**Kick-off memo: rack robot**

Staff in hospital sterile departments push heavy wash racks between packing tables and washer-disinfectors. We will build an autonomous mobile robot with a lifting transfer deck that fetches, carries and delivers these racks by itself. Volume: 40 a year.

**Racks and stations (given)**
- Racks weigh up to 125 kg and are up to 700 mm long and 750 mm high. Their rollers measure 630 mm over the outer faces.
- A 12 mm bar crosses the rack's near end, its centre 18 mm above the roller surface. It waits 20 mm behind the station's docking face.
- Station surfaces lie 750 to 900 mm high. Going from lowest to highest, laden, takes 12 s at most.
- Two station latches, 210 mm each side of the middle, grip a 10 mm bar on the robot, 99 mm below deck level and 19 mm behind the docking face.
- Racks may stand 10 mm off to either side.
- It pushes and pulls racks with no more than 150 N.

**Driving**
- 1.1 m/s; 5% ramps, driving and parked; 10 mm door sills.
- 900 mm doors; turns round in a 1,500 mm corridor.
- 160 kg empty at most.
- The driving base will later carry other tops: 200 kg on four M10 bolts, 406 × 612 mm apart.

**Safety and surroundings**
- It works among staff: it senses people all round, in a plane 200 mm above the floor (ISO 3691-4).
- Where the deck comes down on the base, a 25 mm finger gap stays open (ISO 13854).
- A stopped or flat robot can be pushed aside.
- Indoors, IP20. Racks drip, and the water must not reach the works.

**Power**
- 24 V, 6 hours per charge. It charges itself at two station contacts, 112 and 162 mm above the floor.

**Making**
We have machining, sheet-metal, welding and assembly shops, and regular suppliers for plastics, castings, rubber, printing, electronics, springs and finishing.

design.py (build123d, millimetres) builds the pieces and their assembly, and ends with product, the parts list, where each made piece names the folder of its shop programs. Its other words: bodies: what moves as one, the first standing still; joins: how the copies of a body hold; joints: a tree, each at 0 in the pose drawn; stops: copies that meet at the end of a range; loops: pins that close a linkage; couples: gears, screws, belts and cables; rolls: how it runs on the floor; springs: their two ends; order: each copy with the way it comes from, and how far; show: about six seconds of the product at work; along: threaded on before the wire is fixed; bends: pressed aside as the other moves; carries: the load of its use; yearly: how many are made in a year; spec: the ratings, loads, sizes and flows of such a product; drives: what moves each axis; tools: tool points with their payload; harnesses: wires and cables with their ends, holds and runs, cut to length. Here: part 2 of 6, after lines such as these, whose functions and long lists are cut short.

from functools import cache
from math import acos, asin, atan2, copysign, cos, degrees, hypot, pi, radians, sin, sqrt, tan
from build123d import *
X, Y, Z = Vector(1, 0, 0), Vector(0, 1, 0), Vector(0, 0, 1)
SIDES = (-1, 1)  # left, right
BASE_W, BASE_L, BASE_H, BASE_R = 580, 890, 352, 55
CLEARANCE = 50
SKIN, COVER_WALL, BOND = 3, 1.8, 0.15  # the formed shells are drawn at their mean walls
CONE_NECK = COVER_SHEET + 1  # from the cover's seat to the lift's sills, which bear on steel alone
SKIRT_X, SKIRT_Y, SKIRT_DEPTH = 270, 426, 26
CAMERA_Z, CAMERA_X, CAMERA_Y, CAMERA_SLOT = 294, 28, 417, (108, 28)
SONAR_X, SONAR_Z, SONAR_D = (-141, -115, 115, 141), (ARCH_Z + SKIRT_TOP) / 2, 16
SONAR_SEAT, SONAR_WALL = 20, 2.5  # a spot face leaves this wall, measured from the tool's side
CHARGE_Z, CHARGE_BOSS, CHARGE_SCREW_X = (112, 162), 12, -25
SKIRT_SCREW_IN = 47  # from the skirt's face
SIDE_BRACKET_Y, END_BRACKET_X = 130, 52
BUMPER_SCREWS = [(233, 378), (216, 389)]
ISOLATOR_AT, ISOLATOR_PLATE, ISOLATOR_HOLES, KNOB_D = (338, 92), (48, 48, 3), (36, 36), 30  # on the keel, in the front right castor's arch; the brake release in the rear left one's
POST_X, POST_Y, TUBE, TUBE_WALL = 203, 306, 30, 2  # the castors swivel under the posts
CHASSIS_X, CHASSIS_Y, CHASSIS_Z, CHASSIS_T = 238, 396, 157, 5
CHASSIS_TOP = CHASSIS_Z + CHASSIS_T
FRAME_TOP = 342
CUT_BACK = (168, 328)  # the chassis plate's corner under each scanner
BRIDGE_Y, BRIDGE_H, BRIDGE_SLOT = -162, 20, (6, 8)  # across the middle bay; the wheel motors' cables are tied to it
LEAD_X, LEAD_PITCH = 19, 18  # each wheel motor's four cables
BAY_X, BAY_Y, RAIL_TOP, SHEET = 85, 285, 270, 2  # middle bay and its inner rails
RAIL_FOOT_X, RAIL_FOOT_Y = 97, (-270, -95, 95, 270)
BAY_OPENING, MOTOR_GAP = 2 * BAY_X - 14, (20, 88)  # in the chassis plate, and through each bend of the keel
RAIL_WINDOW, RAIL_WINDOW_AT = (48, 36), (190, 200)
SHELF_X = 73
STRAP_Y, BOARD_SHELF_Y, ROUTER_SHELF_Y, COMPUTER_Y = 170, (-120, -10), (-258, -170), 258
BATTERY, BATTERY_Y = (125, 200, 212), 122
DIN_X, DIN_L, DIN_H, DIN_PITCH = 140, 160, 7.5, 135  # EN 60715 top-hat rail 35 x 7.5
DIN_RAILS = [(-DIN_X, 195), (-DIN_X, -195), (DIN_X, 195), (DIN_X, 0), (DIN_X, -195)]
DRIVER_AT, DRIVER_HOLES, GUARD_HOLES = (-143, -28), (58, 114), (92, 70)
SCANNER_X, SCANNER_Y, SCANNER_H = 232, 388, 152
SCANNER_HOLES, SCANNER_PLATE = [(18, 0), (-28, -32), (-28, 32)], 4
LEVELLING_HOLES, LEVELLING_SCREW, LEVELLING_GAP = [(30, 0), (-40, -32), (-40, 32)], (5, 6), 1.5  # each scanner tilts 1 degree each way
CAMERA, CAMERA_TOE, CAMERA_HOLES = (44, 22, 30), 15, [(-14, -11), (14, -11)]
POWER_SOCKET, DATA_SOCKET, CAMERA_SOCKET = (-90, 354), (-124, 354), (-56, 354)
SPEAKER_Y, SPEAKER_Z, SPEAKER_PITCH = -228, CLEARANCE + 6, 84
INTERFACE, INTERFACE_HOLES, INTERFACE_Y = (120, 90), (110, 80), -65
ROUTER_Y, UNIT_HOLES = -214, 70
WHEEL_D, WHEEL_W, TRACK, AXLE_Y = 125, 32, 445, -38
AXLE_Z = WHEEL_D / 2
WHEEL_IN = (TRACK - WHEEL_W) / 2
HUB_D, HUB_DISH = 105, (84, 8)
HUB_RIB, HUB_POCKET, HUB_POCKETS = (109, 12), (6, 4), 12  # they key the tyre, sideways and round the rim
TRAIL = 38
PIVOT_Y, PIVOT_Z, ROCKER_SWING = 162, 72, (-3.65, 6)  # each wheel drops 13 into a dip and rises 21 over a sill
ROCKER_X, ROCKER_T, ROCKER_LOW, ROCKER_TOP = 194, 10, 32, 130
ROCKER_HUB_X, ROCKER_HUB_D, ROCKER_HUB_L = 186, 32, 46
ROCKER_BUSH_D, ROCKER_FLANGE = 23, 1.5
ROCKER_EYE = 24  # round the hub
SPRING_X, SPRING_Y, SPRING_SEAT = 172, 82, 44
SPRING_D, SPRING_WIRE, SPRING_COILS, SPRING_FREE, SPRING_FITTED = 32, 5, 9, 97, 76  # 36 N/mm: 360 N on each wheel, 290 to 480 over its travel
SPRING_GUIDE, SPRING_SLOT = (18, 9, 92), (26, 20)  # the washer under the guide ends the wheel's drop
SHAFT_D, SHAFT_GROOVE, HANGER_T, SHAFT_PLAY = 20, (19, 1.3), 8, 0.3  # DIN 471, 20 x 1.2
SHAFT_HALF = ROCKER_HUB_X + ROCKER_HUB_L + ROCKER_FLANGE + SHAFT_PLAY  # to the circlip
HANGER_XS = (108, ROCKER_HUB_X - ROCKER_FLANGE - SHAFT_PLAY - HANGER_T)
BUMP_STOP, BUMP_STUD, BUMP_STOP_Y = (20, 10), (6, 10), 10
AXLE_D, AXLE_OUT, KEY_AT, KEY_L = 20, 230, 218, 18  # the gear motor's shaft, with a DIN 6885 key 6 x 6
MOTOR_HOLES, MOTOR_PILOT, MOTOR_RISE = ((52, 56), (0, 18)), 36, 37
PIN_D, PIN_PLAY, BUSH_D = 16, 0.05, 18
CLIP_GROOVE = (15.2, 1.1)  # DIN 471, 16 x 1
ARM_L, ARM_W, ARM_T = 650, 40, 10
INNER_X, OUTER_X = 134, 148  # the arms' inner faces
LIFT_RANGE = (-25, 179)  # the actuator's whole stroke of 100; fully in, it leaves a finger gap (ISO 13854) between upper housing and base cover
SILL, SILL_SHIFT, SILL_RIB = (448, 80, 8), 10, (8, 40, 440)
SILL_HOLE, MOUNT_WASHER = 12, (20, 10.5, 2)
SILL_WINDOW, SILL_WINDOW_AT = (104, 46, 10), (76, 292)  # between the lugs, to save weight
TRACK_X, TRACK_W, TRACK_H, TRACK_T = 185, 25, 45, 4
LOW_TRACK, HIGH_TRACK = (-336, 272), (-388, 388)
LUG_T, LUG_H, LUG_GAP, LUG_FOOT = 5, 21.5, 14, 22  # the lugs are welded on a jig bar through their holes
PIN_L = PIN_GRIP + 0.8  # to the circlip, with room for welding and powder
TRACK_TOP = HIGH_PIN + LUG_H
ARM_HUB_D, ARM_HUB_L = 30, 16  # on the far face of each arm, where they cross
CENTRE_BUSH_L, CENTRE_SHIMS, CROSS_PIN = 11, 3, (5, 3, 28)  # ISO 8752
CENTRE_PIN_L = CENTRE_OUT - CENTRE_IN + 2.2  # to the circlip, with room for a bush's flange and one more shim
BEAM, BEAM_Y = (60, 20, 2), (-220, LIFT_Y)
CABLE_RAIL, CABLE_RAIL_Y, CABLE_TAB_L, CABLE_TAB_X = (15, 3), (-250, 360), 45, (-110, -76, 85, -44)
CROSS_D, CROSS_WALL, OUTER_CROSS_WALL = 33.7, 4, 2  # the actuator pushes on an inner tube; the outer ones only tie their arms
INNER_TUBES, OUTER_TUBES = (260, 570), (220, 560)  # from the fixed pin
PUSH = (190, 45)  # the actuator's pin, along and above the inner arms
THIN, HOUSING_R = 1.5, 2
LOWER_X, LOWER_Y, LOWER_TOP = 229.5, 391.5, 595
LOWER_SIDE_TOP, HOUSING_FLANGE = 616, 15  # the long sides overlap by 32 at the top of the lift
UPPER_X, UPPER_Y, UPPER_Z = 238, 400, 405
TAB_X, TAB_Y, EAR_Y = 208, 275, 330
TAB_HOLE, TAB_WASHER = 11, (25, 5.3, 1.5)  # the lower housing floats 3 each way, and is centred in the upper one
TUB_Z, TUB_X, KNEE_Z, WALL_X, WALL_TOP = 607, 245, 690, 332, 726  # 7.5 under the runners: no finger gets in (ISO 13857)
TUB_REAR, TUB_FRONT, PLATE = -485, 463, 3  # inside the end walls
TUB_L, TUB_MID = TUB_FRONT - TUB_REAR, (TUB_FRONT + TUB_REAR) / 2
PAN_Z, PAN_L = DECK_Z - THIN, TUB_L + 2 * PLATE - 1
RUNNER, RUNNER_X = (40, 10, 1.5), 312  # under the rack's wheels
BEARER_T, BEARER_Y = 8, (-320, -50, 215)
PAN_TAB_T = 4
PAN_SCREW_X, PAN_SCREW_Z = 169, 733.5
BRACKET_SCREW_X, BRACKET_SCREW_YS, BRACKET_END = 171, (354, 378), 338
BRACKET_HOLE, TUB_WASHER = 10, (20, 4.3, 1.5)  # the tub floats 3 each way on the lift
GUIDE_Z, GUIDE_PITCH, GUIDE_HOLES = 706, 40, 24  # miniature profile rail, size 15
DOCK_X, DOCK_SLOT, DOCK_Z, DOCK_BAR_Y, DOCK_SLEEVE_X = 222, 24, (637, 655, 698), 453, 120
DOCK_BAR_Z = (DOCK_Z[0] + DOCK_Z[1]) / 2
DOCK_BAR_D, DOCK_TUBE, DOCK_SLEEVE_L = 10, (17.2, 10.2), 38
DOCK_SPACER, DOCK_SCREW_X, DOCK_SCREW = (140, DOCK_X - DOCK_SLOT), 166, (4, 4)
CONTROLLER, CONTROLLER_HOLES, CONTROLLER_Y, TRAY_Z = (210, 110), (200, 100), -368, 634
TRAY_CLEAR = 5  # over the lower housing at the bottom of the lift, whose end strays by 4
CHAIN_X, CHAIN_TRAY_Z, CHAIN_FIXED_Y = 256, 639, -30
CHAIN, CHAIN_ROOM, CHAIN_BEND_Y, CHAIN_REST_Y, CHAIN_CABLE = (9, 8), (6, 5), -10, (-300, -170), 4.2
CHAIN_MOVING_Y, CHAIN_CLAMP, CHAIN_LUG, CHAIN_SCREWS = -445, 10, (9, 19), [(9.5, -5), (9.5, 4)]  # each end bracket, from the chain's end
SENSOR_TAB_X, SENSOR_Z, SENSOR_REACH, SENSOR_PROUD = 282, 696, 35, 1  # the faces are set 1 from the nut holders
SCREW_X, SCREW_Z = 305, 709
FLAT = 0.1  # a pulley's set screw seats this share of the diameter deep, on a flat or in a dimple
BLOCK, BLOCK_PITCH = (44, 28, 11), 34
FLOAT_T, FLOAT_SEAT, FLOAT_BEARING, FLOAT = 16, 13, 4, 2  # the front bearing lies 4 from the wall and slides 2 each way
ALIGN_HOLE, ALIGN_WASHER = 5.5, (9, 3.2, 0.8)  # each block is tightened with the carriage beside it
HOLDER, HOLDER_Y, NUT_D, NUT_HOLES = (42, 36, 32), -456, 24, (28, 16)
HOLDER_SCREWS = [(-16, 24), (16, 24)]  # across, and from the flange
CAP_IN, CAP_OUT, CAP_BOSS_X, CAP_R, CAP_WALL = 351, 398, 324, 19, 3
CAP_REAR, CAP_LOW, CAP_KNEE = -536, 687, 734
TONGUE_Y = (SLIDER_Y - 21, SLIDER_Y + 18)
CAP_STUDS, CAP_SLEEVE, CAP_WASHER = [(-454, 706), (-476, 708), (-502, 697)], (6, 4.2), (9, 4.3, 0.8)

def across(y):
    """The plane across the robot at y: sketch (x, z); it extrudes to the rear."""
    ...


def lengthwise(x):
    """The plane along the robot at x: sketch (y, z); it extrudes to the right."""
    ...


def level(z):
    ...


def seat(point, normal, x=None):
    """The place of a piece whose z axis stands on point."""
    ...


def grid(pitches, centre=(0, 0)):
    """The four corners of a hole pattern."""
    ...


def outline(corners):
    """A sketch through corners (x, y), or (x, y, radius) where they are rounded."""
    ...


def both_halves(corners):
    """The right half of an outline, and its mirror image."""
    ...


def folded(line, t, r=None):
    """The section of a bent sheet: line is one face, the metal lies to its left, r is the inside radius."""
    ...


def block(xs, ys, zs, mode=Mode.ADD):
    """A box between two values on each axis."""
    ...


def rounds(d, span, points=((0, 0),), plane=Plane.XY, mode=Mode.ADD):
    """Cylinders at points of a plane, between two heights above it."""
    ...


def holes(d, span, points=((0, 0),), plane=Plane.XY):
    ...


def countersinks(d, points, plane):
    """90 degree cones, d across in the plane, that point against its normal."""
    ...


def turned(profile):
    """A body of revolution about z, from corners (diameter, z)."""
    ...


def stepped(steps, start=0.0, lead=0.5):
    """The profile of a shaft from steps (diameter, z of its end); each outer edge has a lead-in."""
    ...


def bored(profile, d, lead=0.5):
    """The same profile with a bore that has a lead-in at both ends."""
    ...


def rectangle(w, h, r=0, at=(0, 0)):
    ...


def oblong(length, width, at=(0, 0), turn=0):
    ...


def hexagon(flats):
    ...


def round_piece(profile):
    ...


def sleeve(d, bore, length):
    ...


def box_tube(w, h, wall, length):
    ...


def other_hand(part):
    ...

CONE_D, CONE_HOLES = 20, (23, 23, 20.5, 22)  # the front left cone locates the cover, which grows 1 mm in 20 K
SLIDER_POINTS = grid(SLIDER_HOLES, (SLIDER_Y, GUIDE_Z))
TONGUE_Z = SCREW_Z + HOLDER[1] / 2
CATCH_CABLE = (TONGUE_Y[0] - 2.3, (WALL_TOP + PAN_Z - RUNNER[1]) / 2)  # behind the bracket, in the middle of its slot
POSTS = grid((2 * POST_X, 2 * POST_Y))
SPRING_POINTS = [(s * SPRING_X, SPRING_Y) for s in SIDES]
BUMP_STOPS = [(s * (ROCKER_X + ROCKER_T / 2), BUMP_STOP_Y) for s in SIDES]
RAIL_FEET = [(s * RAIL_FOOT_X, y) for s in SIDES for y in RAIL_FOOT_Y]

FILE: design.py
DIN_HOLES = [(x, y + s * DIN_PITCH / 2) for x, y in DIN_RAILS for s in SIDES]
SKIRT_HOLES = grid((2 * (SKIRT_X - SKIRT_SCREW_IN), 2 * SIDE_BRACKET_Y)) + grid((2 * END_BRACKET_X, 2 * (SKIRT_Y - SKIRT_SCREW_IN)))
BUMPER_HOLES = [(s * x, s * y) for s in (1, -1) for x, y in BUMPER_SCREWS]
SHELF_YS = sorted({s * abs(y) for s in SIDES for y in (STRAP_Y, COMPUTER_Y, *BOARD_SHELF_Y, *ROUTER_SHELF_Y)})
BOSS_D, BOSS_H = 25, 20


def make_chassis_plate():
    """The floor of both side bays, cut back at the scanners' corners."""
    x, y = CHASSIS_X, CHASSIS_Y
    half = [(x, y, 8), (34, y, 3), (34, 372, 5), (-34, 372, 5), (-34, y, 3), (-CUT_BACK[0], y, 8), (-CUT_BACK[0], CUT_BACK[1], 20), (-x, CUT_BACK[1], 10)]
    with BuildPart() as piece:
        extrude(outline(half + [(-a, -b, r) for a, b, r in half]), CHASSIS_T)
        extrude(rectangle(BAY_OPENING, 2 * BAY_Y, 10), CHASSIS_T, mode=Mode.SUBTRACT)
        for s in SIDES:
            extrude(rectangle(250, 50, 12, (0, s * 328)), CHASSIS_T, mode=Mode.SUBTRACT)
        holes(BOSS_D + 0.3, (0, CHASSIS_T), POSTS)
        holes(BUMP_STUD[0], (0, CHASSIS_T), BUMP_STOPS)
        holes(SPRING_GUIDE[1], (0, CHASSIS_T), SPRING_POINTS)
        holes(5, (0, CHASSIS_T), RAIL_FEET + DIN_HOLES + SKIRT_HOLES)
        holes(4, (0, CHASSIS_T), grid(DRIVER_HOLES, DRIVER_AT) + grid(GUARD_HOLES, DRIVER_AT))
        holes(4.2, (0, CHASSIS_T), BUMPER_HOLES)
    return piece.part


def make_belly_tray():
    """The keel under the middle bay; the wheel motors reach in, and swing, through a gap in each wall."""
    with BuildPart() as piece:
        extrude(across(0) * folded([(-BAY_X, CHASSIS_Z), (-BAY_X, CLEARANCE), (BAY_X, CLEARANCE), (BAY_X, CHASSIS_Z)], SHEET), 364, both=True)
        for s in SIDES:
            extrude(level(CLEARANCE) * rectangle(*MOTOR_GAP, 3, (s * BAY_X, AXLE_Y)), CHASSIS_Z, mode=Mode.SUBTRACT)
            wall = Plane((s * BAY_X, 0, 0), x_dir=Y * s, z_dir=X * s)
            holes(KNOB_D + 1, (-SHEET, 0), [ISOLATOR_AT], wall)
            holes(4.5, (-SHEET, 0), grid(ISOLATOR_HOLES, ISOLATOR_AT), wall)
        holes(4.2, (0, SHEET), [(s * SPEAKER_PITCH / 2, SPEAKER_Y) for s in SIDES], level(CLEARANCE))
        for k in range(-2, 3):
            extrude(level(CLEARANCE) * oblong(46 - 4 * k * k, 5, (0, SPEAKER_Y + 10 * k)), SHEET, mode=Mode.SUBTRACT)
    return piece.part


def make_cable_bridge():
    """Stands on edge in the chassis plate's opening, with a slot each side of every cable for its tie."""
    with BuildPart() as piece:
        extrude(rectangle(2 * (BAY_X - SHEET - 1), BRIDGE_H), SHEET)
        extrude(rectangle(BAY_OPENING - 0.1, CHASSIS_T, at=(0, -(BRIDGE_H + CHASSIS_T) / 2)), SHEET)
        for x in [s * (LEAD_X + (k - 0.5) * LEAD_PITCH) for s in SIDES for k in range(4)]:
            extrude(rectangle(*BRIDGE_SLOT, 1, (x, 0)), SHEET, mode=Mode.SUBTRACT)
    return piece.part


def make_battery_cradle():
    """A cross of sheet whose four ends are turned up round the battery."""
    with BuildPart() as piece:
        for plane, size in zip((Plane.XZ, Plane.YZ), BATTERY):
            half = size / 2 + SHEET + 0.5
            extrude(plane * folded([(-half, 40), (-half, 0), (half, 0), (half, 40)], SHEET), 40, both=True)
    return piece.part


def make_post():
    return box_tube(TUBE, TUBE, TUBE_WALL, FRAME_TOP - CHASSIS_TOP)


def make_strut():
    return box_tube(TUBE, TUBE, TUBE_WALL, FRAME_TOP - TUBE - CHASSIS_TOP)


def make_long_tube():
    return box_tube(TUBE, TUBE, TUBE_WALL, 2 * POST_Y - TUBE)


def make_end_tube():
    return box_tube(TUBE, TUBE, TUBE_WALL, 2 * POST_X - TUBE)


CONE_H, CONE_SPIGOT = BASE_H - FRAME_TOP, (20, 12)  # the spigot floats 3 each way in its post
CONE_SHOULDER = CONE_H - CONE_NECK
MOUNT_CONE = [(0, -CONE_SPIGOT[1]), (CONE_SPIGOT[0] - 2, -CONE_SPIGOT[1]), (CONE_SPIGOT[0], 1 - CONE_SPIGOT[1]), (CONE_SPIGOT[0], 0), (36, 0), (36, 2), (30, CONE_SHOULDER),
              (CONE_D, CONE_SHOULDER), (CONE_D, CONE_H - 0.5), (CONE_D - 1, CONE_H), (0, CONE_H)]
CASTOR_BOSS = [(12, 0), *stepped([(BOSS_D, BOSS_H)])[1:-1], (12, BOSS_H)]


def make_mount_cone():
    """Carries the cover on its shoulder, and takes one of the top module's four M10 bolts.
    All four are welded on last, in a jig plate; that plate then guides the drill, here and in the lift's sills."""
    with BuildPart() as piece:
        turned(MOUNT_CONE)
        holes(10, (-CONE_SPIGOT[1], CONE_H))
    return piece.part


def make_castor_boss():
    return round_piece(CASTOR_BOSS)


def diagonal(u, v):
    """A point u outward along the front scanner's diagonal, and v to its left."""
    return -SCANNER_X - (u + v) / sqrt(2), SCANNER_Y + (u - v) / sqrt(2)


def make_scanner_plate():
    """The scanner hangs head down from it: three screws draw it up against three set screws, which level it."""
    x, y = -POST_X - TUBE / 2, POST_Y + TUBE / 2
    corners = [(x, y), (x + 62, y), (*diagonal(-56, -46), 10), (*diagonal(44, -46), 44), (*diagonal(44, 46), 44), (*diagonal(-50, 46), 10), (x - 14, y - 26, 4), (x, y - 26)]
    with BuildPart() as piece:
        extrude(outline(corners), SCANNER_PLATE)
        holes(5.5, (0, SCANNER_PLATE), [diagonal(*p) for p in SCANNER_HOLES])
        holes(5, (0, SCANNER_PLATE), [diagonal(*p) for p in LEVELLING_HOLES])
    return piece.part


def make_shaft_hanger():
    top = CHASSIS_Z - PIVOT_Z
    with BuildPart() as piece:
        extrude(outline([(-42, top), (-20, -24, 18), (20, -24, 18), (42, top)]), HANGER_T)
        holes(SHAFT_D + 0.3, (0, HANGER_T))
    return piece.part


CAMERAS = [Pos(s * CAMERA_X, CAMERA_Y, CAMERA_Z) * Rot(0, 0, -s * CAMERA_TOE) for s in SIDES]


def make_camera_bracket():
    """Welded under the front tube; both depth cameras hang from it, level behind the cover's slot."""
    half = [(30, POST_Y - TUBE / 2, 3), (30, CAMERA_Y - 45, 10), (48, CAMERA_Y - 33, 5), (48, CAMERA_Y, 5)]
    with BuildPart() as piece:
        extrude(outline(both_halves(half)), PLATE)
        holes(3.4, (0, PLATE), [tuple((camera * Pos(*p)).position)[:2] for camera in CAMERAS for p in CAMERA_HOLES])
    return piece.part


def make_socket_plate():
    y = POST_Y + TUBE / 2
    with BuildPart() as piece:
        extrude(outline([(-146, y), (-34, y), (-34, y + 54, 5), (-146, y + 54, 5)]), PLATE)
        holes(20.3, (0, PLATE), [POWER_SOCKET])
        holes(16.3, (0, PLATE), [DATA_SOCKET, CAMERA_SOCKET])
    return piece.part


def make_inner_rail():
    """A wall of the middle bay: its foot turns out, its top flange in."""
    line = [(RAIL_FOOT_X + 9, CHASSIS_TOP + SHEET), (BAY_X, CHASSIS_TOP + SHEET), (BAY_X, RAIL_TOP), (SHELF_X - 8, RAIL_TOP)]
    with BuildPart() as piece:
        extrude(across(0) * folded(line, SHEET), BAY_Y, both=True)
        extrude(Plane.YZ * rectangle(160, 100, 10, (0, CHASSIS_TOP)), 2 * BAY_X, mode=Mode.SUBTRACT)  # the motor cables cross here
        for s in SIDES:
            extrude(Plane.YZ * rectangle(*RAIL_WINDOW, 8, (s * RAIL_WINDOW_AT[0], RAIL_WINDOW_AT[1])), 2 * BAY_X, mode=Mode.SUBTRACT)
        holes(5.5, (0, SHEET), [(RAIL_FOOT_X, y) for y in RAIL_FOOT_Y], level(CHASSIS_TOP))
        holes(5.4, (-SHEET, 0), [(SHELF_X, y) for y in SHELF_YS], level(RAIL_TOP))
    return piece.part


def shelf(ys, hole_d=0, pattern=()):
    """A plate across the inner rails, screwed down at ys."""
    with BuildPart() as piece:
        extrude(rectangle(2 * SHELF_X + 16, max(ys) - min(ys) + 24, 4, (0, (max(ys) + min(ys)) / 2)), SHEET)
        holes(4.5, (0, SHEET), [(s * SHELF_X, y) for s in SIDES for y in ys])
        if pattern:
            holes(hole_d, (0, SHEET), pattern)
    return piece.part


def make_battery_strap():
    return shelf([STRAP_Y])


def make_board_shelf():
    return shelf(BOARD_SHELF_Y, 4.2, grid(INTERFACE_HOLES, (0, INTERFACE_Y)))


def make_router_shelf():
    return shelf(ROUTER_SHELF_Y, 4.5, [(s * UNIT_HOLES / 2, ROUTER_Y) for s in SIDES])


HANGER_DROP = 60


def make_computer_hanger():
    with BuildPart() as piece:
        extrude(across(0) * folded([(-SHELF_X - 8, 0), (-63, 0), (-63, -HANGER_DROP), (63, -HANGER_DROP), (63, 0), (SHELF_X + 8, 0)], SHEET), 24, both=True)
        holes(4.5, (-HANGER_DROP, SHEET), [(s * x, 0) for s in SIDES for x in (SHELF_X, UNIT_HOLES / 2)])
    return piece.part


def make_driver_guard():
    """Perforated, over the motor controller."""
    foot, wall, high = GUARD_HOLES[0] / 2 + 6, GUARD_HOLES[0] / 2 - 9, 42
    with BuildPart() as piece:
        extrude(across(0) * folded([(-foot, 0), (-wall, 0), (-wall, high), (wall, high), (wall, 0), (foot, 0)], THIN), 44, both=True)
        holes(4.5, (0, THIN), grid(GUARD_HOLES))
        extrude(lengthwise(wall) * rectangle(74, 24, 4, (0, high / 2)), THIN, mode=Mode.SUBTRACT)  # for the motors' leads
        holes(6, (high, high + THIN), [(10 * i - 25 + 5 * (j % 2), 9 * j - 36) for j in range(9) for i in range(6 - j % 2)])
    return piece.part


def make_skirt_bracket():
    """Bonded inside a skirt, screwed under the chassis plate."""
    with BuildPart() as piece:
        extrude(across(0) * folded([(-SKIN, -50), (-SKIN, 0), (-SKIRT_SCREW_IN - 9, 0)], PLATE), 20, both=True)
        holes(6, (-PLATE, 0), [(-SKIRT_SCREW_IN, 0)])
    return piece.part


CHARGE_PAD, CHARGE_STEM, CHARGE_BLOCK = (32, 26, 3), 17, (60, 76, 12)  # stem and block


def make_charging_pad():
    """Its stem stands proud of the block, so that the screw clamps the ring terminal on brass alone."""
    with BuildPart() as piece:
        extrude(rectangle(*CHARGE_PAD[:2], 3), -CHARGE_PAD[2])
        rounds(CHARGE_BOSS, (0, CHARGE_STEM))
        holes(5, (CHARGE_STEM - 10, CHARGE_STEM))
        holes(4.2, (CHARGE_STEM - 13, CHARGE_STEM))
    return piece.part


CHARGE_POINTS = [(0, s * (CHARGE_Z[1] - CHARGE_Z[0]) / 2) for s in SIDES]
CONTACT_SCREWS = [(-CHARGE_SCREW_X, y) for _, y in CHARGE_POINTS]


def make_contact_block():
    """Screwed behind the skirt; it holds both pads' stems."""
    with BuildPart() as piece:
        extrude(rectangle(*CHARGE_BLOCK[:2], 4), -CHARGE_BLOCK[2])
        holes(CHARGE_BOSS + 0.2, (-CHARGE_BLOCK[2], 0), CHARGE_POINTS)
        holes(2.8, (-CHARGE_BLOCK[2], 0), CONTACT_SCREWS)
    return piece.part


# ---------------------------------------------------------------- rockers and drive wheels

MOTOR_POINTS = [(AXLE_Y + y, AXLE_Z + z) for y, z in grid(*MOTOR_HOLES)]
MOTOR_SINK = 13.6


def rocker(face, out):
    """(y, z): the hub in front, and the gear motor's flange behind."""
    rear, knee, front = AXLE_Y - 40, AXLE_Y + 40, PIVOT_Y + ROCKER_EYE
    low, high = PIVOT_Z - ROCKER_EYE, PIVOT_Z + ROCKER_EYE
    corners = [(rear, ROCKER_LOW, 18), (knee, ROCKER_LOW, 30), (knee + 40, low, 30), (front, low, 22), (front, high, 22), (BUMP_STOP_Y + BUMP_STOP[0] / 2, ROCKER_TOP, 30), (rear, ROCKER_TOP, 12)]
    with BuildPart() as piece:
        extrude(outline(corners), ROCKER_T)
        holes(ROCKER_HUB_D + 0.3, (0, ROCKER_T), [(PIVOT_Y, PIVOT_Z)])
        holes(MOTOR_PILOT + 0.2, (0, ROCKER_T), [(AXLE_Y, AXLE_Z)])
        holes(6.6, (0, ROCKER_T), MOTOR_POINTS)
        for point in MOTOR_POINTS:
            countersinks(MOTOR_SINK, [(0, 0)], Plane((*point, face), z_dir=out))
    return piece.part


def make_right_rocker():
    return rocker(ROCKER_T, Z)


def make_left_rocker():
    return rocker(0, -Z)


ROCKER_HUB = bored(stepped([(ROCKER_HUB_D, ROCKER_HUB_L)]), ROCKER_BUSH_D)


def make_rocker_hub():
    """Reamed for its two bushes after welding."""
    return round_piece(ROCKER_HUB)


def make_spring_seat():
    """A shelf on the rocker's inner face; the spring's guide passes through its slot."""
    half, face = SPRING_SEAT / 2, ROCKER_X - SPRING_X
    with BuildPart() as piece:
        extrude(outline([(-half, -half, 12), (face, -half), (face, half), (-half, half, 12)]), ROCKER_T)
        extrude(oblong(*SPRING_SLOT, turn=90), ROCKER_T, mode=Mode.SUBTRACT)
    return piece.part


def make_wheel_spring():
    """Closed and ground; the bolt through its guide draws it up to its preload."""
    return sleeve(SPRING_D, SPRING_D - 2 * SPRING_WIRE, SPRING_FITTED)


def make_spring_guide():
    return sleeve(*SPRING_GUIDE)


KEY_W, KEY_DEPTH, AXLE_THREAD = 6, 3.5, 20
HUB_KEYWAY = (KEY_W, 12.8)  # DIN 6885: width, and reach from the axis
RIB_SPAN = [(WHEEL_W + s * HUB_RIB[1]) / 2 for s in SIDES]
HUB_RIM = [(HUB_D, 0), (HUB_D, RIB_SPAN[0]), (HUB_RIB[0], RIB_SPAN[0]), (HUB_RIB[0], RIB_SPAN[1]), (HUB_D, RIB_SPAN[1]), (HUB_D, WHEEL_W)]
WHEEL_HUB = [(AXLE_D, 0.5), (AXLE_D + 1, 0), *HUB_RIM, (HUB_DISH[0] + 8, WHEEL_W), (HUB_DISH[0], WHEEL_W - HUB_DISH[1]), (AXLE_D, WHEEL_W - HUB_DISH[1])]
TYRE = [(HUB_D, 0), (WHEEL_D - 1, 0, 3), (WHEEL_D, WHEEL_W / 2), (WHEEL_D - 1, WHEEL_W, 3), (HUB_D, WHEEL_W)]
POCKET_MOUTHS = [Plane(Rot(0, 0, (k + 0.5) * 360 / HUB_POCKETS) * seat((HUB_RIB[0] / 2, 0, WHEEL_W / 2), X, Z)) for k in range(HUB_POCKETS)]


@cache
def make_wheel_hub():
    d, depth = HUB_POCKET
    with BuildPart() as piece:
        turned(WHEEL_HUB)
        block((0, HUB_KEYWAY[1]), (-KEY_W / 2, KEY_W / 2), (0, WHEEL_W), Mode.SUBTRACT)
        for mouth in POCKET_MOUTHS:
            holes(d, (-depth, 0), plane=mouth)
            with Locations(mouth.offset(-depth)):
                Cone(0, d / 2, 0.3 * d, align=(Align.CENTER, Align.CENTER, Align.MAX), mode=Mode.SUBTRACT)
    return piece.part


def make_tyre():
    """Moulded on the hub's blasted and primed rim, round its rib and into its pockets."""
    with BuildPart() as piece:
        turned(TYRE)
        rounds(HUB_D, RIB_SPAN)
        holes(HUB_DISH[0], RIB_SPAN)
        add(make_wheel_hub(), mode=Mode.SUBTRACT)
    return piece.part


JOURNAL_D = SHAFT_D - PIN_PLAY
ROCKER_SHAFT = stepped([(SHAFT_D, ROCKER_HUB_X - 3), (JOURNAL_D, SHAFT_HALF), (SHAFT_GROOVE[0], SHAFT_HALF + SHAFT_GROOVE[1]), (JOURNAL_D, SHAFT_HALF + 4)], HANGER_XS[0] - 4)


def make_rocker_shaft():
    """A stub, welded through two hangers beside the keel."""
    return round_piece(ROCKER_SHAFT)


# ---------------------------------------------------------------- scissor lift


def make_sill():
    """Lies across two mount cones; the lift's lower frame is welded on two of them, and drilled afterwards."""
    with BuildPart() as piece:
        extrude(rectangle(*SILL[:2], 4, (0, POST_Y - SILL_SHIFT)), SILL[2])
        for s in SIDES:
            extrude(rectangle(*SILL_WINDOW, (s * SILL_WINDOW_AT[0], SILL_WINDOW_AT[1])), SILL[2], mode=Mode.SUBTRACT)
        holes(SILL_HOLE, (0, SILL[2]), [(s * POST_X, POST_Y) for s in SIDES])
        holes(5, (0, SILL[2]), [(s * TAB_X, TAB_Y) for s in SIDES])
    return piece.part


def make_sill_rib():
    """On edge against the front sill's lugs: the actuator bends the sill with 260 N m."""
    with BuildPart() as piece:
        extrude(rectangle(*SILL_RIB[:2]), SILL_RIB[2] / 2, both=True)
    return piece.part


def track(length):
    """A channel along y, its back at x = 0 and its mouth toward +x."""
    with BuildPart() as piece:
        block((0, TRACK_W), (-length / 2, length / 2), (-TRACK_H / 2, TRACK_H / 2))
        block((TRACK_T, TRACK_W), (-length / 2, length / 2), (TRACK_T - TRACK_H / 2, TRACK_H / 2 - TRACK_T), Mode.SUBTRACT)
    return piece.part


def make_lower_track():
    return track(LOW_TRACK[1] - LOW_TRACK[0])


TRACK_YS = sorted(s * y for s in SIDES for y in BRACKET_SCREW_YS)
EAR_YS = (-EAR_Y, EAR_Y)


def make_upper_track():
    with BuildPart() as piece:
        add(track(HIGH_TRACK[1] - HIGH_TRACK[0]))
        holes(4, (-TRACK_T, 0), [(TRACK_X - BRACKET_SCREW_X, y) for y in TRACK_YS], level(TRACK_H / 2))
        holes(6.6, (0, TRACK_T), [(y, 0) for y in EAR_YS], Plane.YZ)
    return piece.part


def make_lift_beam():
    return box_tube(*BEAM, 2 * TRACK_X)


def flat_bar(length):
    """Cables are tied to it."""
    with BuildPart() as piece:
        extrude(rectangle(*CABLE_RAIL), length)
    return piece.part


def make_cable_rail():
    return flat_bar(CABLE_RAIL_Y[1] - CABLE_RAIL_Y[0])


def make_cable_tab():
    return flat_bar(CABLE_TAB_L)


def make_lug():
    with BuildPart() as piece:
        extrude(outline([(-LUG_FOOT, -LUG_H), (LUG_FOOT, -LUG_H), (17, 18, 16), (-17, 18, 16)]), LUG_T)
        holes(PIN_D + 0.2, (0, LUG_T))
    return piece.part


def make_scissor_arm():
    """From its fixed pin along x: a bushed eye, the centre pivot and the hole for the roller's stud; all are reamed in line after welding."""
    with BuildPart() as piece:
        extrude(oblong(ARM_L + ARM_W, ARM_W, (ARM_L / 2, 0)), ARM_T)
        holes(BUSH_D, (0, ARM_T), [(0, 0), (ARM_L / 2, 0)])
        holes(PIN_D, (0, ARM_T), [(ARM_L, 0)])
    return piece.part


ARM_HUB = bored(stepped([(ARM_HUB_D, ARM_HUB_L)]), BUSH_D)


def make_bush_hub():
    """Lengthens an inner arm's centre eye for two steel-backed bushes: 28 MPa at their edges under the rated load."""
    return round_piece(ARM_HUB)


def make_pin_hub():
    """Lengthens an outer arm's centre eye; a spring pin makes the centre pin fast in it."""
    with BuildPart() as piece:
        turned(ARM_HUB)
        holes(CROSS_PIN[0], (-ARM_HUB_D, ARM_HUB_D), [(0, ARM_HUB_L / 2)], across(0))
    return piece.part


def make_inner_cross_tube():
    return sleeve(CROSS_D, CROSS_D - 2 * CROSS_WALL, 2 * INNER_X)


def make_outer_cross_tube():
    return sleeve(CROSS_D, CROSS_D - 2 * OUTER_CROSS_WALL, 2 * OUTER_X)


def make_push_lever():
    """Two are welded on the inner cross tube; the actuator's rod lies between them."""
    reach = hypot(INNER_TUBES[0] - PUSH[0], PUSH[1])
    with BuildPart() as piece:
        extrude(outline([(-25, -27, 24), (reach + 18, -16, 16), (reach + 18, 16, 16), (-25, 27, 24)]), LUG_T)
        holes(CROSS_D + 0.3, (0, LUG_T))
        holes(PIN_D + 0.2, (0, LUG_T), [(reach, 0)])
    return piece.part


PIVOT_PIN = stepped([(22, 0), (PIN_D - PIN_PLAY, PIN_L), (CLIP_GROOVE[0], PIN_L + CLIP_GROOVE[1]), (PIN_D - PIN_PLAY, PIN_L + 4)], -3)
CENTRE_PIN = stepped([(24, 0), (BUSH_D - 0.03, ARM_HUB_L + ARM_T - 0.5), (PIN_D - PIN_PLAY, CENTRE_PIN_L), (CLIP_GROOVE[0], CENTRE_PIN_L + CLIP_GROOVE[1]),
                      (PIN_D - PIN_PLAY, CENTRE_PIN_L + 4)], -3)
ROLLER_SPACER = bored(stepped([(28, OUTER_X - INNER_X)]), PIN_D + 0.2)
SPACER_L, SPACER_THREAD = UPPER_X - THIN - TRACK_X, 13
HOUSING_SPACER = stepped([(12, SPACER_L)])


def make_pivot_pin():
    return round_piece(PIVOT_PIN)


def make_centre_pin():
    with BuildPart() as piece:
        turned(CENTRE_PIN)
        holes(CROSS_PIN[0], (-BUSH_D, BUSH_D), [(0, ARM_HUB_L / 2)], across(0))
    return piece.part


def make_roller_spacer():
    return round_piece(ROLLER_SPACER)


def make_housing_spacer():
    with BuildPart() as piece:
        turned(HOUSING_SPACER)
        for d, depth in ((6, SPACER_THREAD), (5, SPACER_THREAD + 3)):
            holes(d, (0, depth))
            holes(d, (SPACER_L - depth, SPACER_L))
    return piece.part

def make_housing_tab():
    with BuildPart() as piece:
        extrude(across(0) * folded([(-15, 0), (LOWER_X - THIN - TAB_X, 0), (LOWER_X - THIN - TAB_X, 30)], SHEET), 15, both=True)
        holes(TAB_HOLE, (0, SHEET))
    return piece.part


# ---------------------------------------------------------------- inside the deck


def tub_bracket(wall):
    """A channel welded to an end wall, so far from the middle; it straddles the upper track's end."""
    with BuildPart() as piece:
        extrude(across(wall) * folded([(22, -15), (22, PLATE), (-22, PLATE), (-22, -15)], PLATE), wall - BRACKET_END)
        holes(BRACKET_HOLE, (0, PLATE), [(0, y) for y in BRACKET_SCREW_YS])
    return piece.part


def make_front_tub_bracket():
    return tub_bracket(TUB_FRONT)


def make_rear_tub_bracket():
    return tub_bracket(-TUB_REAR)


def make_runner():
    return box_tube(*RUNNER, TUB_L - 2)


def make_bearer():
    """Lies on both upper tracks and carries the runners; it is cut away over the cable rail and the carriage."""
    tip, high = RUNNER_X - RUNNER[0] / 2, PAN_Z - RUNNER[1]
    with BuildPart() as piece:
        extrude(outline(both_halves([(20, TRACK_TOP + 2), (30, TRACK_TOP), (TRACK_X + 30, TRACK_TOP, 10), (tip - 30, high, 10), (tip, high), (tip, PAN_Z)])), BEARER_T)
    return piece.part


def make_pan_tab():
    """Tacked to the pan while it is screwed to its own tub."""
    with BuildPart() as piece:
        extrude(outline(both_halves([(15, -6, 3), (15, PAN_Z - PAN_SCREW_Z)])), PAN_TAB_T)
        holes(4, (0, PAN_TAB_T))
    return piece.part


TRAY_Y = (-450, -252)
CONTROLLER_POSTS = [*grid(CONTROLLER_HOLES), (-10, 27), (12, -50)]
TRAY_POSTS = [(x, CONTROLLER_Y + y) for x, y in CONTROLLER_POSTS]


def make_controller_tray():
    """Stands on the rear floor and reaches over the housing's edge; the lift's cables are tied to its front end."""
    x, low = CONTROLLER[0] / 2 + 7, TUB_Z + SHEET
    with BuildPart() as piece:
        extrude(across(TRAY_Y[1]) * folded([(x, low), (x, TRAY_Z), (-x, TRAY_Z), (-x, low)], SHEET), TRAY_Y[1] - TRAY_Y[0])
        block((-x, x), (-UPPER_Y - 3, HOUSING_FLANGE + 8 - LOWER_Y), (low, LOWER_TOP - LIFT_RANGE[0] + TRAY_CLEAR), Mode.SUBTRACT)
        holes(4.2, (-SHEET, 0), TRAY_POSTS, level(TRAY_Z))
    return piece.part


def slant_x(z):
    """Where the tub's slanted side is, on the inside."""
    slope = atan2(KNEE_Z - TUB_Z, WALL_X - TUB_X)
    return TUB_X + (z - TUB_Z) / tan(slope) - PLATE / sin(slope)


CHAIN_LUG_AT = (CHAIN_SCREWS[0][0], CHAIN_LUG[1] / 2 - CHAIN_CLAMP)
FIXED_END_HOLES, MOVING_END_HOLES = ([(CHAIN_X + x, end + y) for x, y in CHAIN_SCREWS] for end in (CHAIN_FIXED_Y, CHAIN_MOVING_Y))


def make_chain_tray():
    low = CHAIN_TRAY_Z - SHEET
    with BuildPart() as piece:
        extrude(across(TUB_FRONT) * folded([(TUB_X - 2, low + 16), (TUB_X - 2, low), (slant_x(low), low)], SHEET), TUB_FRONT - CHAIN_FIXED_Y + 30)
        holes(3, (low, CHAIN_TRAY_Z), FIXED_END_HOLES)
    return piece.part


def make_chain_rest():
    """The energy chain's upper run glides on it."""
    foot, top = 640, SCREW_Z - 9
    with BuildPart() as piece:
        extrude(across(CHAIN_REST_Y[1]) * folded([(slant_x(foot), foot), (slant_x(foot), top), (CHAIN_X - 10, top)], SHEET), CHAIN_REST_Y[1] - CHAIN_REST_Y[0])
    return piece.part


def make_sensor_tab():
    with BuildPart() as piece:
        extrude(outline([(0, -9), (SENSOR_REACH + 10, -9, 4), (SENSOR_REACH + 10, 9, 4), (0, 9)]), PLATE)
        holes(8, (0, PLATE), [(SENSOR_REACH, 0)])
    return piece.part


def make_docking_cheek():
    with BuildPart() as piece:
        extrude(outline([(TUB_FRONT, DOCK_Z[0] - 8), (TUB_FRONT, DOCK_Z[2] + 4), (TUB_FRONT - 45, DOCK_Z[2] + 4, 5), (TUB_FRONT - 45, DOCK_Z[0] - 8, 5)]), PLATE)
        holes(DOCK_TUBE[1], (0, PLATE), [(DOCK_BAR_Y, DOCK_BAR_Z)])
    return piece.part


def make_docking_bar():
    with BuildPart() as piece:
        rounds(DOCK_BAR_D, (-DOCK_X - PLATE - 4, DOCK_X + PLATE + 4))
    return piece.part


def make_docking_sleeve():
    return sleeve(*DOCK_TUBE, DOCK_SLEEVE_L)


def make_docking_spacer():
    """Fills the slot between a sleeve and the station's latch; z is the distance from the robot's middle."""
    with BuildPart() as piece:
        rounds(DOCK_TUBE[0], DOCK_SPACER)
        holes(DOCK_TUBE[1], DOCK_SPACER)
        holes(DOCK_SCREW[0], (0, DOCK_TUBE[0]), [(0, DOCK_SCREW_X)], lengthwise(0))
    return piece.part


BLOCK_POINTS = [(s * BLOCK_PITCH / 2, 0) for s in SIDES]
SCREW_BEARING = (8, 22, 7, 12.5)  # 608: bore, outside, width, inner ring
TIGHT, SHIM = 0.02, 0.5  # the fixed seats are N7 and the floating ones G7; a shim lies between each fixed outer ring and the rear wall


def bore_with_lead_in(d, z, depth):
    """A seat that opens upward at z."""
    holes(d, (z - depth, z))
    with Locations((0, 0, z - 0.25)):
        Cone(d / 2, d / 2 + 0.5, 0.5, mode=Mode.SUBTRACT)


def make_bearing_block():
    """A ball screw's fixed bearing: z = 0 lies on the rear wall, which clamps the outer ring."""
    with BuildPart() as piece:
        extrude(rectangle(*BLOCK[:2], 3), -BLOCK[2])
        bore_with_lead_in(SCREW_BEARING[1] - TIGHT, 0, SCREW_BEARING[2] + SHIM)
        holes(18, (-BLOCK[2], 0))
        holes(3, (-BLOCK[2], 0), BLOCK_POINTS)
    return piece.part


def make_floating_block():
    """z = 0 lies on the front wall; the bearing slides in its seat, whatever the welded tub's length."""
    with BuildPart() as piece:
        extrude(rectangle(*BLOCK[:2], 3), -FLOAT_T)
        bore_with_lead_in(SCREW_BEARING[1] + TIGHT, 0, FLOAT_SEAT)
        holes(18, (-FLOAT_T, 0))
        holes(ALIGN_HOLE, (-FLOAT_T, 0), BLOCK_POINTS)
    return piece.part


def make_nut_holder():
    """The ball nut's flange lies on z = 0; the carriage bracket on its +y face."""
    with BuildPart() as piece:
        extrude(rectangle(*HOLDER[:2], 2), -HOLDER[2])
        bore_with_lead_in(NUT_D, 0, HOLDER[2])
        holes(4, (-10, 0), grid(NUT_HOLES))
        holes(3.3, (-13, 0), grid(NUT_HOLES))
        for d, depth in ((4, 8.5), (3.3, 11)):
            holes(d, (0, depth), [(x, -z) for x, z in HOLDER_SCREWS], across(HOLDER[1] / 2))
    return piece.part


SLIDER_SINK = 6.8
TONGUE_SINK = 9.1  # the heads lie flush, as they pass under the runner
TONGUE_POINTS = [(SCREW_X + x, HOLDER_Y + y) for x, y in HOLDER_SCREWS]
CABLE_TIE_XS = (SCREW_X - 8, WALL_X + 5)  # each side of the tub's wall
CABLE_TIE_ZS = (TONGUE_Z + PLATE / 2, CATCH_CABLE[1])  # the inner tie passes under the runner, with its head turned to the rear


def carriage_bracket():
    """Reaches from the nut out through the slot, and down on the slider; its heel takes two of the cap's three studs."""
    (rear, front), low, reach = TONGUE_Y, CAP_LOW + 1, HOLDER_Y + HOLDER[2]
    heel = CAP_STUDS[-1][0] - 8
    with BuildPart() as piece:
        extrude(across(front) * folded([(CAP_IN, low), (CAP_IN, TONGUE_Z + PLATE), (SCREW_X - 22, TONGUE_Z + PLATE)], PLATE), front - rear)
        extrude(level(TONGUE_Z) * outline([(SCREW_X - 22, front), (SCREW_X + 32, front), (SCREW_X + 22, reach, 3), (SCREW_X - 22, reach, 3)]), PLATE)
        extrude(lengthwise(CAP_IN) * outline([(rear, low), (rear, GUIDE_Z + 10), (heel, GUIDE_Z + 10, 5), (heel, low, 5)]), -PLATE)
        holes(3.4, (-PLATE, 0), SLIDER_POINTS, lengthwise(CAP_IN))
        countersinks(SLIDER_SINK, SLIDER_POINTS, lengthwise(CAP_IN))
        holes(4, (-PLATE, 0), CAP_STUDS, lengthwise(CAP_IN))
        holes(4.5, (0, PLATE), TONGUE_POINTS, level(TONGUE_Z))
        countersinks(TONGUE_SINK, TONGUE_POINTS, level(TONGUE_Z + PLATE))
    return piece.part


def make_left_carriage_bracket():
    return other_hand(carriage_bracket())


def make_right_carriage_bracket():
    """With an arm for the energy chain, and holes for the ties that hold the catch's cable straight along its rear edge."""
    (x, rear), (_, front) = MOVING_END_HOLES
    with BuildPart() as piece:
        add(carriage_bracket())
        extrude(level(TONGUE_Z) * outline([(x - 6, rear - 6, 3), (SCREW_X - 22, rear - 6), (SCREW_X - 22, front + 6), (x - 6, front + 6, 3)]), PLATE)
        holes(3.4, (0, PLATE), MOVING_END_HOLES + [(tie_x, TONGUE_Y[0] + 5) for tie_x in CABLE_TIE_XS], level(TONGUE_Z))
    return piece.part


def make_chain_anchor():
    """Stands between the right bracket's arm and the energy chain's moving end; two screws go through all three."""
    with BuildPart() as piece:
        extrude(level(CHAIN[1] / 2) * rectangle(*CHAIN_LUG, 2, CHAIN_LUG_AT), TONGUE_Z - SCREW_Z - CHAIN[1] / 2)
        holes(3.6, (0, TONGUE_Z - SCREW_Z), CHAIN_SCREWS)
    return piece.part


BOARD_T = 1.6
SOCKET_PEGS = [(-86.2, 44.4), (-74.7, 44.4), (66, 48.8), (74.4, 48.8)]  # RJ45 and Mini-Fit


def bare_board(size, points):
    with BuildPart() as piece:
        extrude(rectangle(*size), BOARD_T)
        holes(3.2, (0, BOARD_T), points)
    return piece.part


def make_interface_board():
    return bare_board(INTERFACE, grid(INTERFACE_HOLES))


def make_module_controller():
    return bare_board(CONTROLLER, CONTROLLER_POSTS + SOCKET_PEGS)


# ---------------------------------------------------------------- standard parts

HEADS = {"ISO4762": {3: (5.5, 3, 2.5), 4: (7, 4, 3), 8: (13, 8, 6), 10: (16, 10, 8)},  # across, high, key
         "ISO7380": {3: (5.7, 1.65, 2), 4: (7.6, 2.2, 2.5), 5: (9.5, 2.75, 3), 6: (10.5, 3.3, 4), 8: (14, 4.4, 5)},
         "ISO10642": {3: (6.72, 1.86, 2), 4: (8.96, 2.48, 2.5), 6: (13.44, 3.72, 4)},
         "TAPPING": {2.9: (5.5, 2.4, 2), 3.5: (6.6, 2.9, 2.5)}}


@cache
def make_screw(designation):
    standard, size = designation.split()
    d, length = map(float, size.lstrip("M").split("x"))
    head, high, key = HEADS[standard][d]
    point = (0.6, 0.8 * d) if standard == "TAPPING" else (0.8 * d, 0.1 * d)
    shank = [(0, -length), (point[0], -length), (d, point[1] - length)]
    tops = {"ISO4762": [(d, 0), (head, 0), (head, high), (0, high)], "ISO10642": [(d, -high), (head, 0), (0, 0)]}
    top = tops.get(standard, [(d, 0), (head, 0), (head, 0.25 * high), (0.6 * head, high), (0, high)])
    with BuildPart() as piece:
        turned(shank + top)
        extrude(level(top[-1][1]) * hexagon(key), -0.55 * high, mode=Mode.SUBTRACT)
    return piece.part


def nut(d, flats, high):
    with BuildPart() as piece:
        extrude(hexagon(flats), high)
        holes(d, (0, high))
    return piece.part


def make_clinch_nut():
    return round_piece([(4, -0.9), (5.4, -0.9), (5.4, 0), (7.9, 0), (7.9, 2), (4, 2)])


def circlip(groove, outside, t=1):
    with BuildPart() as piece:
        rounds(outside, (0, t))
        holes(groove, (0, t))
        block((0, outside), (-1, 1), (0, t), Mode.SUBTRACT)
    return piece.part


def spring_pin(d, bore, length):
    with BuildPart() as piece:
        turned(stepped([(d, length)]))
        holes(bore, (0, length))
        block((0, d), (-0.2, 0.2), (0, length), Mode.SUBTRACT)
    return piece.part


def flanged_bush(d, flange, length, wall=1):
    """The flange stands on z = 0, in the middle of its tolerance; the sleeve lies below it."""
    return round_piece([(d, -length), (d + 2 * wall, -length), (d + 2 * wall, 0), (flange, 0), (flange, wall - 0.05), (d, wall - 0.05)])


def inner_ring(bore, outside, width, ring):
    return sleeve(ring, bore, width)


def outer_ring(bore, outside, width, ring):
    return sleeve(outside, ring + 0.2, width)


def parallel_key(w, length):
    with BuildPart() as piece:
        extrude(Plane.YZ * oblong(length, w, turn=90), w)
    return piece.part


def make_bump_stop():
    (d, high), (stud, length) = BUMP_STOP, BUMP_STUD
    return round_piece([(0, -high), (d, -high, 3), (d, 0), (stud, 0), (stud, length), (0, length)])


def make_tie_mount():
    """A self-adhesive base with a bridge for a cable tie; the bundle runs along x."""
    with BuildPart() as piece:
        extrude(rectangle(16, 16, 1.5), 1.5)
        block((-4, 4), (-4, 4), (1.5, 5))
        block((-2.5, 2.5), (-4, 4), (1.5, 3.5), Mode.SUBTRACT)
    return piece.part


SET_SCREW_Z, SET_SCREW_L = -3, 4


def pulley(d, flange, width, bore, nose=0):
    """A flanged timing pulley, drawn at its teeth's tips; its hub, with a set screw toward -y, lies below z = 0."""
    with BuildPart() as piece:
        turned([(0, 0), (flange, 0), (flange, 1), (d, 1), (d, width - 1), (flange, width - 1), (flange, width), (0, width)])
        rounds(bore + 9, (-6, 0))
        if nose:
            rounds(bore + 4, (-6 - nose, -6))
        holes(bore, (-6 - nose, width))
        holes(3, (0, flange), [(0, SET_SCREW_Z)], across(0))
    return piece.part


def shaft_with_flat(profile, d, span):
    with BuildPart() as piece:
        turned(profile)
        block((-d, d), (-d, FLAT * d - d / 2), span, Mode.SUBTRACT)
    return piece.part


def set_screw(d, length):
    return round_piece(stepped([(d, 0)], -length, 0.13 * d))


def belt(small, large, centres, width, thick):
    """Round a pulley at the origin and another along x."""
    def hull(grow):
        r0, r1 = small / 2 + grow, large / 2 + grow
        lean = asin((r1 - r0) / centres)
        a, b = (-r0 * sin(lean), r0 * cos(lean)), (centres - r1 * sin(lean), r1 * cos(lean))
        with BuildSketch() as sketch:
            with BuildLine():
                ThreePointArc(a, (-r0, 0), (a[0], -a[1]))
                Line((a[0], -a[1]), (b[0], -b[1]))
                ThreePointArc((b[0], -b[1]), (centres + r1, 0), b)
                Line(b, a)
            make_face()
        return sketch.sketch

    with BuildPart() as piece:
        extrude(hull(thick), width)
        extrude(hull(0), width, mode=Mode.SUBTRACT)
    return piece.part


# ---------------------------------------------------------------- bought units of the base


def make_castor_stem():
    with BuildPart() as piece:
        rounds(12, (0, 18))
        extrude(hexagon(24), -6)
        rounds(48, (-11, -6))
        rounds(20, (-22, -11))
    return piece.part


def make_castor_fork():
    """The wheel trails at -y."""
    axle = AXLE_Z - CHASSIS_Z
    leg = [(17, -20), (-24, -20), (-TRAIL - 19, axle - 14, 12), (-TRAIL + 8, axle - 14, 12)]
    with BuildPart() as piece:
        turned([(20.2, -11.2), (56, -11.2, 3), (60, -26), (0, -26), (0, -22.2), (20.2, -22.2)])
        for s in SIDES:
            extrude(lengthwise(s * 19) * outline(leg), s * 3)
        rounds(10, (-22, 22), [(-TRAIL, axle)], Plane.YZ)
        for s in SIDES:
            rounds(16, (s * 22, s * 25), [(-TRAIL, axle)], Plane.YZ)
    return piece.part


def make_castor_wheel():
    half = [(10.1, 18.8), (28, 18.8), (34, 14), (92, 12), (98, 15), (HUB_D, 15)]
    return round_piece(half + [(d, -z) for d, z in reversed(half)])


def make_castor_tread():
    return round_piece([(HUB_D, -WHEEL_W / 2), (WHEEL_D, -WHEEL_W / 2, 8), (WHEEL_D, WHEEL_W / 2, 8), (HUB_D, WHEEL_W / 2)])


WHEEL_MOTOR_L, WHEEL_MOTOR_D, GEAR_CASE = 184, 66, (72, 101, 46)


def make_wheel_motor():
    """The gear case's flange lies on z = 0; motor, brake and encoder stand behind it, above the axle."""
    low = ROCKER_LOW - AXLE_Z
    with BuildPart() as piece:
        extrude(rectangle(*GEAR_CASE[:2], 24, (0, low + GEAR_CASE[1] / 2)), -GEAR_CASE[2])
        rounds(WHEEL_MOTOR_D, (-WHEEL_MOTOR_L, -GEAR_CASE[2]), [(0, MOTOR_RISE)])
        rounds(MOTOR_PILOT, (0, 4))
        holes(25.1, (-30, 4))
        holes(6, (-12, 0), grid(*MOTOR_HOLES))
    return piece.part


def make_wheel_motor_shaft():
    """z is the distance from the robot's middle; the wheel's hub lies on its shoulder."""
    with BuildPart() as piece:
        turned(stepped([(25, WHEEL_IN), (AXLE_D - 0.02, AXLE_OUT)], ROCKER_X - 29.9))
        extrude(lengthwise(AXLE_D / 2 - KEY_DEPTH) * oblong(KEY_L, KEY_W, (0, KEY_AT), 90), KEY_W, mode=Mode.SUBTRACT)
        holes(8, (AXLE_OUT - AXLE_THREAD, AXLE_OUT))
    return piece.part


def make_scanner():
    """Head down, looking along x."""
    with BuildPart() as piece:
        turned([(0, 0), (92, 0, 4), (92, 16), (86, 18), (70, 62), (0, 62)])
        extrude(level(62) * outline([(-54, -48, 6), (47, -48, 47), (47, 48, 47), (-54, 48, 6)]), SCANNER_H - 62)
        block((-54, -30), (-18, 18), (0, 62))
        holes(5, (SCANNER_H - 9, SCANNER_H), SCANNER_HOLES)
        sockets("Scanner")
    return piece.part


def make_depth_camera():
    """Its face lies at y = 0, with lens and emitter side by side."""
    w, deep, h = CAMERA
    with BuildPart() as piece:
        extrude(across(0) * rectangle(w, h, 3), deep)
        holes(11, (0, 1), [(s * 8, 0) for s in SIDES], across(0))
        holes(3, (h / 2 - 6, h / 2), CAMERA_HOLES)
        sockets("Depth camera")
    return piece.part


ISOLATOR_DEPTH = 60


def rotary_body():
    """z = 0 lies inside the keel's wall. The knob's cam is shut in its chamber."""
    with BuildPart() as piece:
        extrude(rectangle(*ISOLATOR_PLATE[:2], 4), -ISOLATOR_DEPTH)
        holes(8.1, (-10, 0))
        holes(20.5, (-15, -10))
        holes(4, (-8, 0), grid(ISOLATOR_HOLES))
    return piece.part


def rotary_knob():
    with BuildPart() as piece:
        turned(stepped([(20, -10.1), (8, 0.2), (KNOB_D, 7)], -14.9))
        extrude(level(7) * rectangle(8, KNOB_D - 3, 3), 12)
    return piece.part


def rotary_plate():
    with BuildPart() as piece:
        extrude(rectangle(*ISOLATOR_PLATE[:2], 4), ISOLATOR_PLATE[2])
        holes(KNOB_D + 1, (0, ISOLATOR_PLATE[2]))
        holes(4.5, (0, ISOLATOR_PLATE[2]), grid(ISOLATOR_HOLES))
    return piece.part


def make_ultrasonic_sensor():
    """Snaps into the skirt from outside; its flange lies on the spot face."""
    grip = SONAR_WALL + 0.1
    return round_piece([(0, -18), (14, -18), (SONAR_D + 0.8, -grip), (SONAR_D - 0.2, -grip), (SONAR_D - 0.2, 0), (19, 0), (18, 2), (10, 2), (10, 1), (0, 1)])


SOCKETS = {"USB-A": (13.2, 5.8, 12), "USB-C": (9, 3.4, 6.5), "RJ45": (11.9, 8.4, 13), "SB50": (36, 16.4, 15), "Micro-Fit 2x4": (13.2, 7.2, 6),
           "pluggable 3.81 2": (8.8, 11.2, 6), "pluggable 3.81 8": (31.6, 11.2, 6), "M12 4": (12, 12, 9), "M12 8": (12, 12, 9), "MR60": (19.4, 8.4, 8),
           "pluggable 3.81 4": (16.4, 11.2, 6), "Micro-Fit 2x3": (10.2, 7.2, 6), "JST ZH 2": (4.8, 3.7, 3), "JST ZH 3": (6.3, 3.7, 3)}  # along the row, across it, deep
SOCKET_CORES = {"SB50": (26, 3, 1), "M12 4": (6, 6, 2.5), "M12 8": (6, 6, 2.5), "RJ45": (9, 2, 0, (0, 3.2)), "MR60": (14, 3, 1)}
BATTERY_PLUG_Y = -45
COMPUTER, ROUTER, MOTOR_DRIVER = (115, 48, 70), (110, 68, 26), (70, 124, 30)
VENT, VENT_Z, VENT_DEPTH, VENT_PITCH, VENTS = (3, 28), 22, 2, 6, 14  # the slots of each of the computer's two grilles
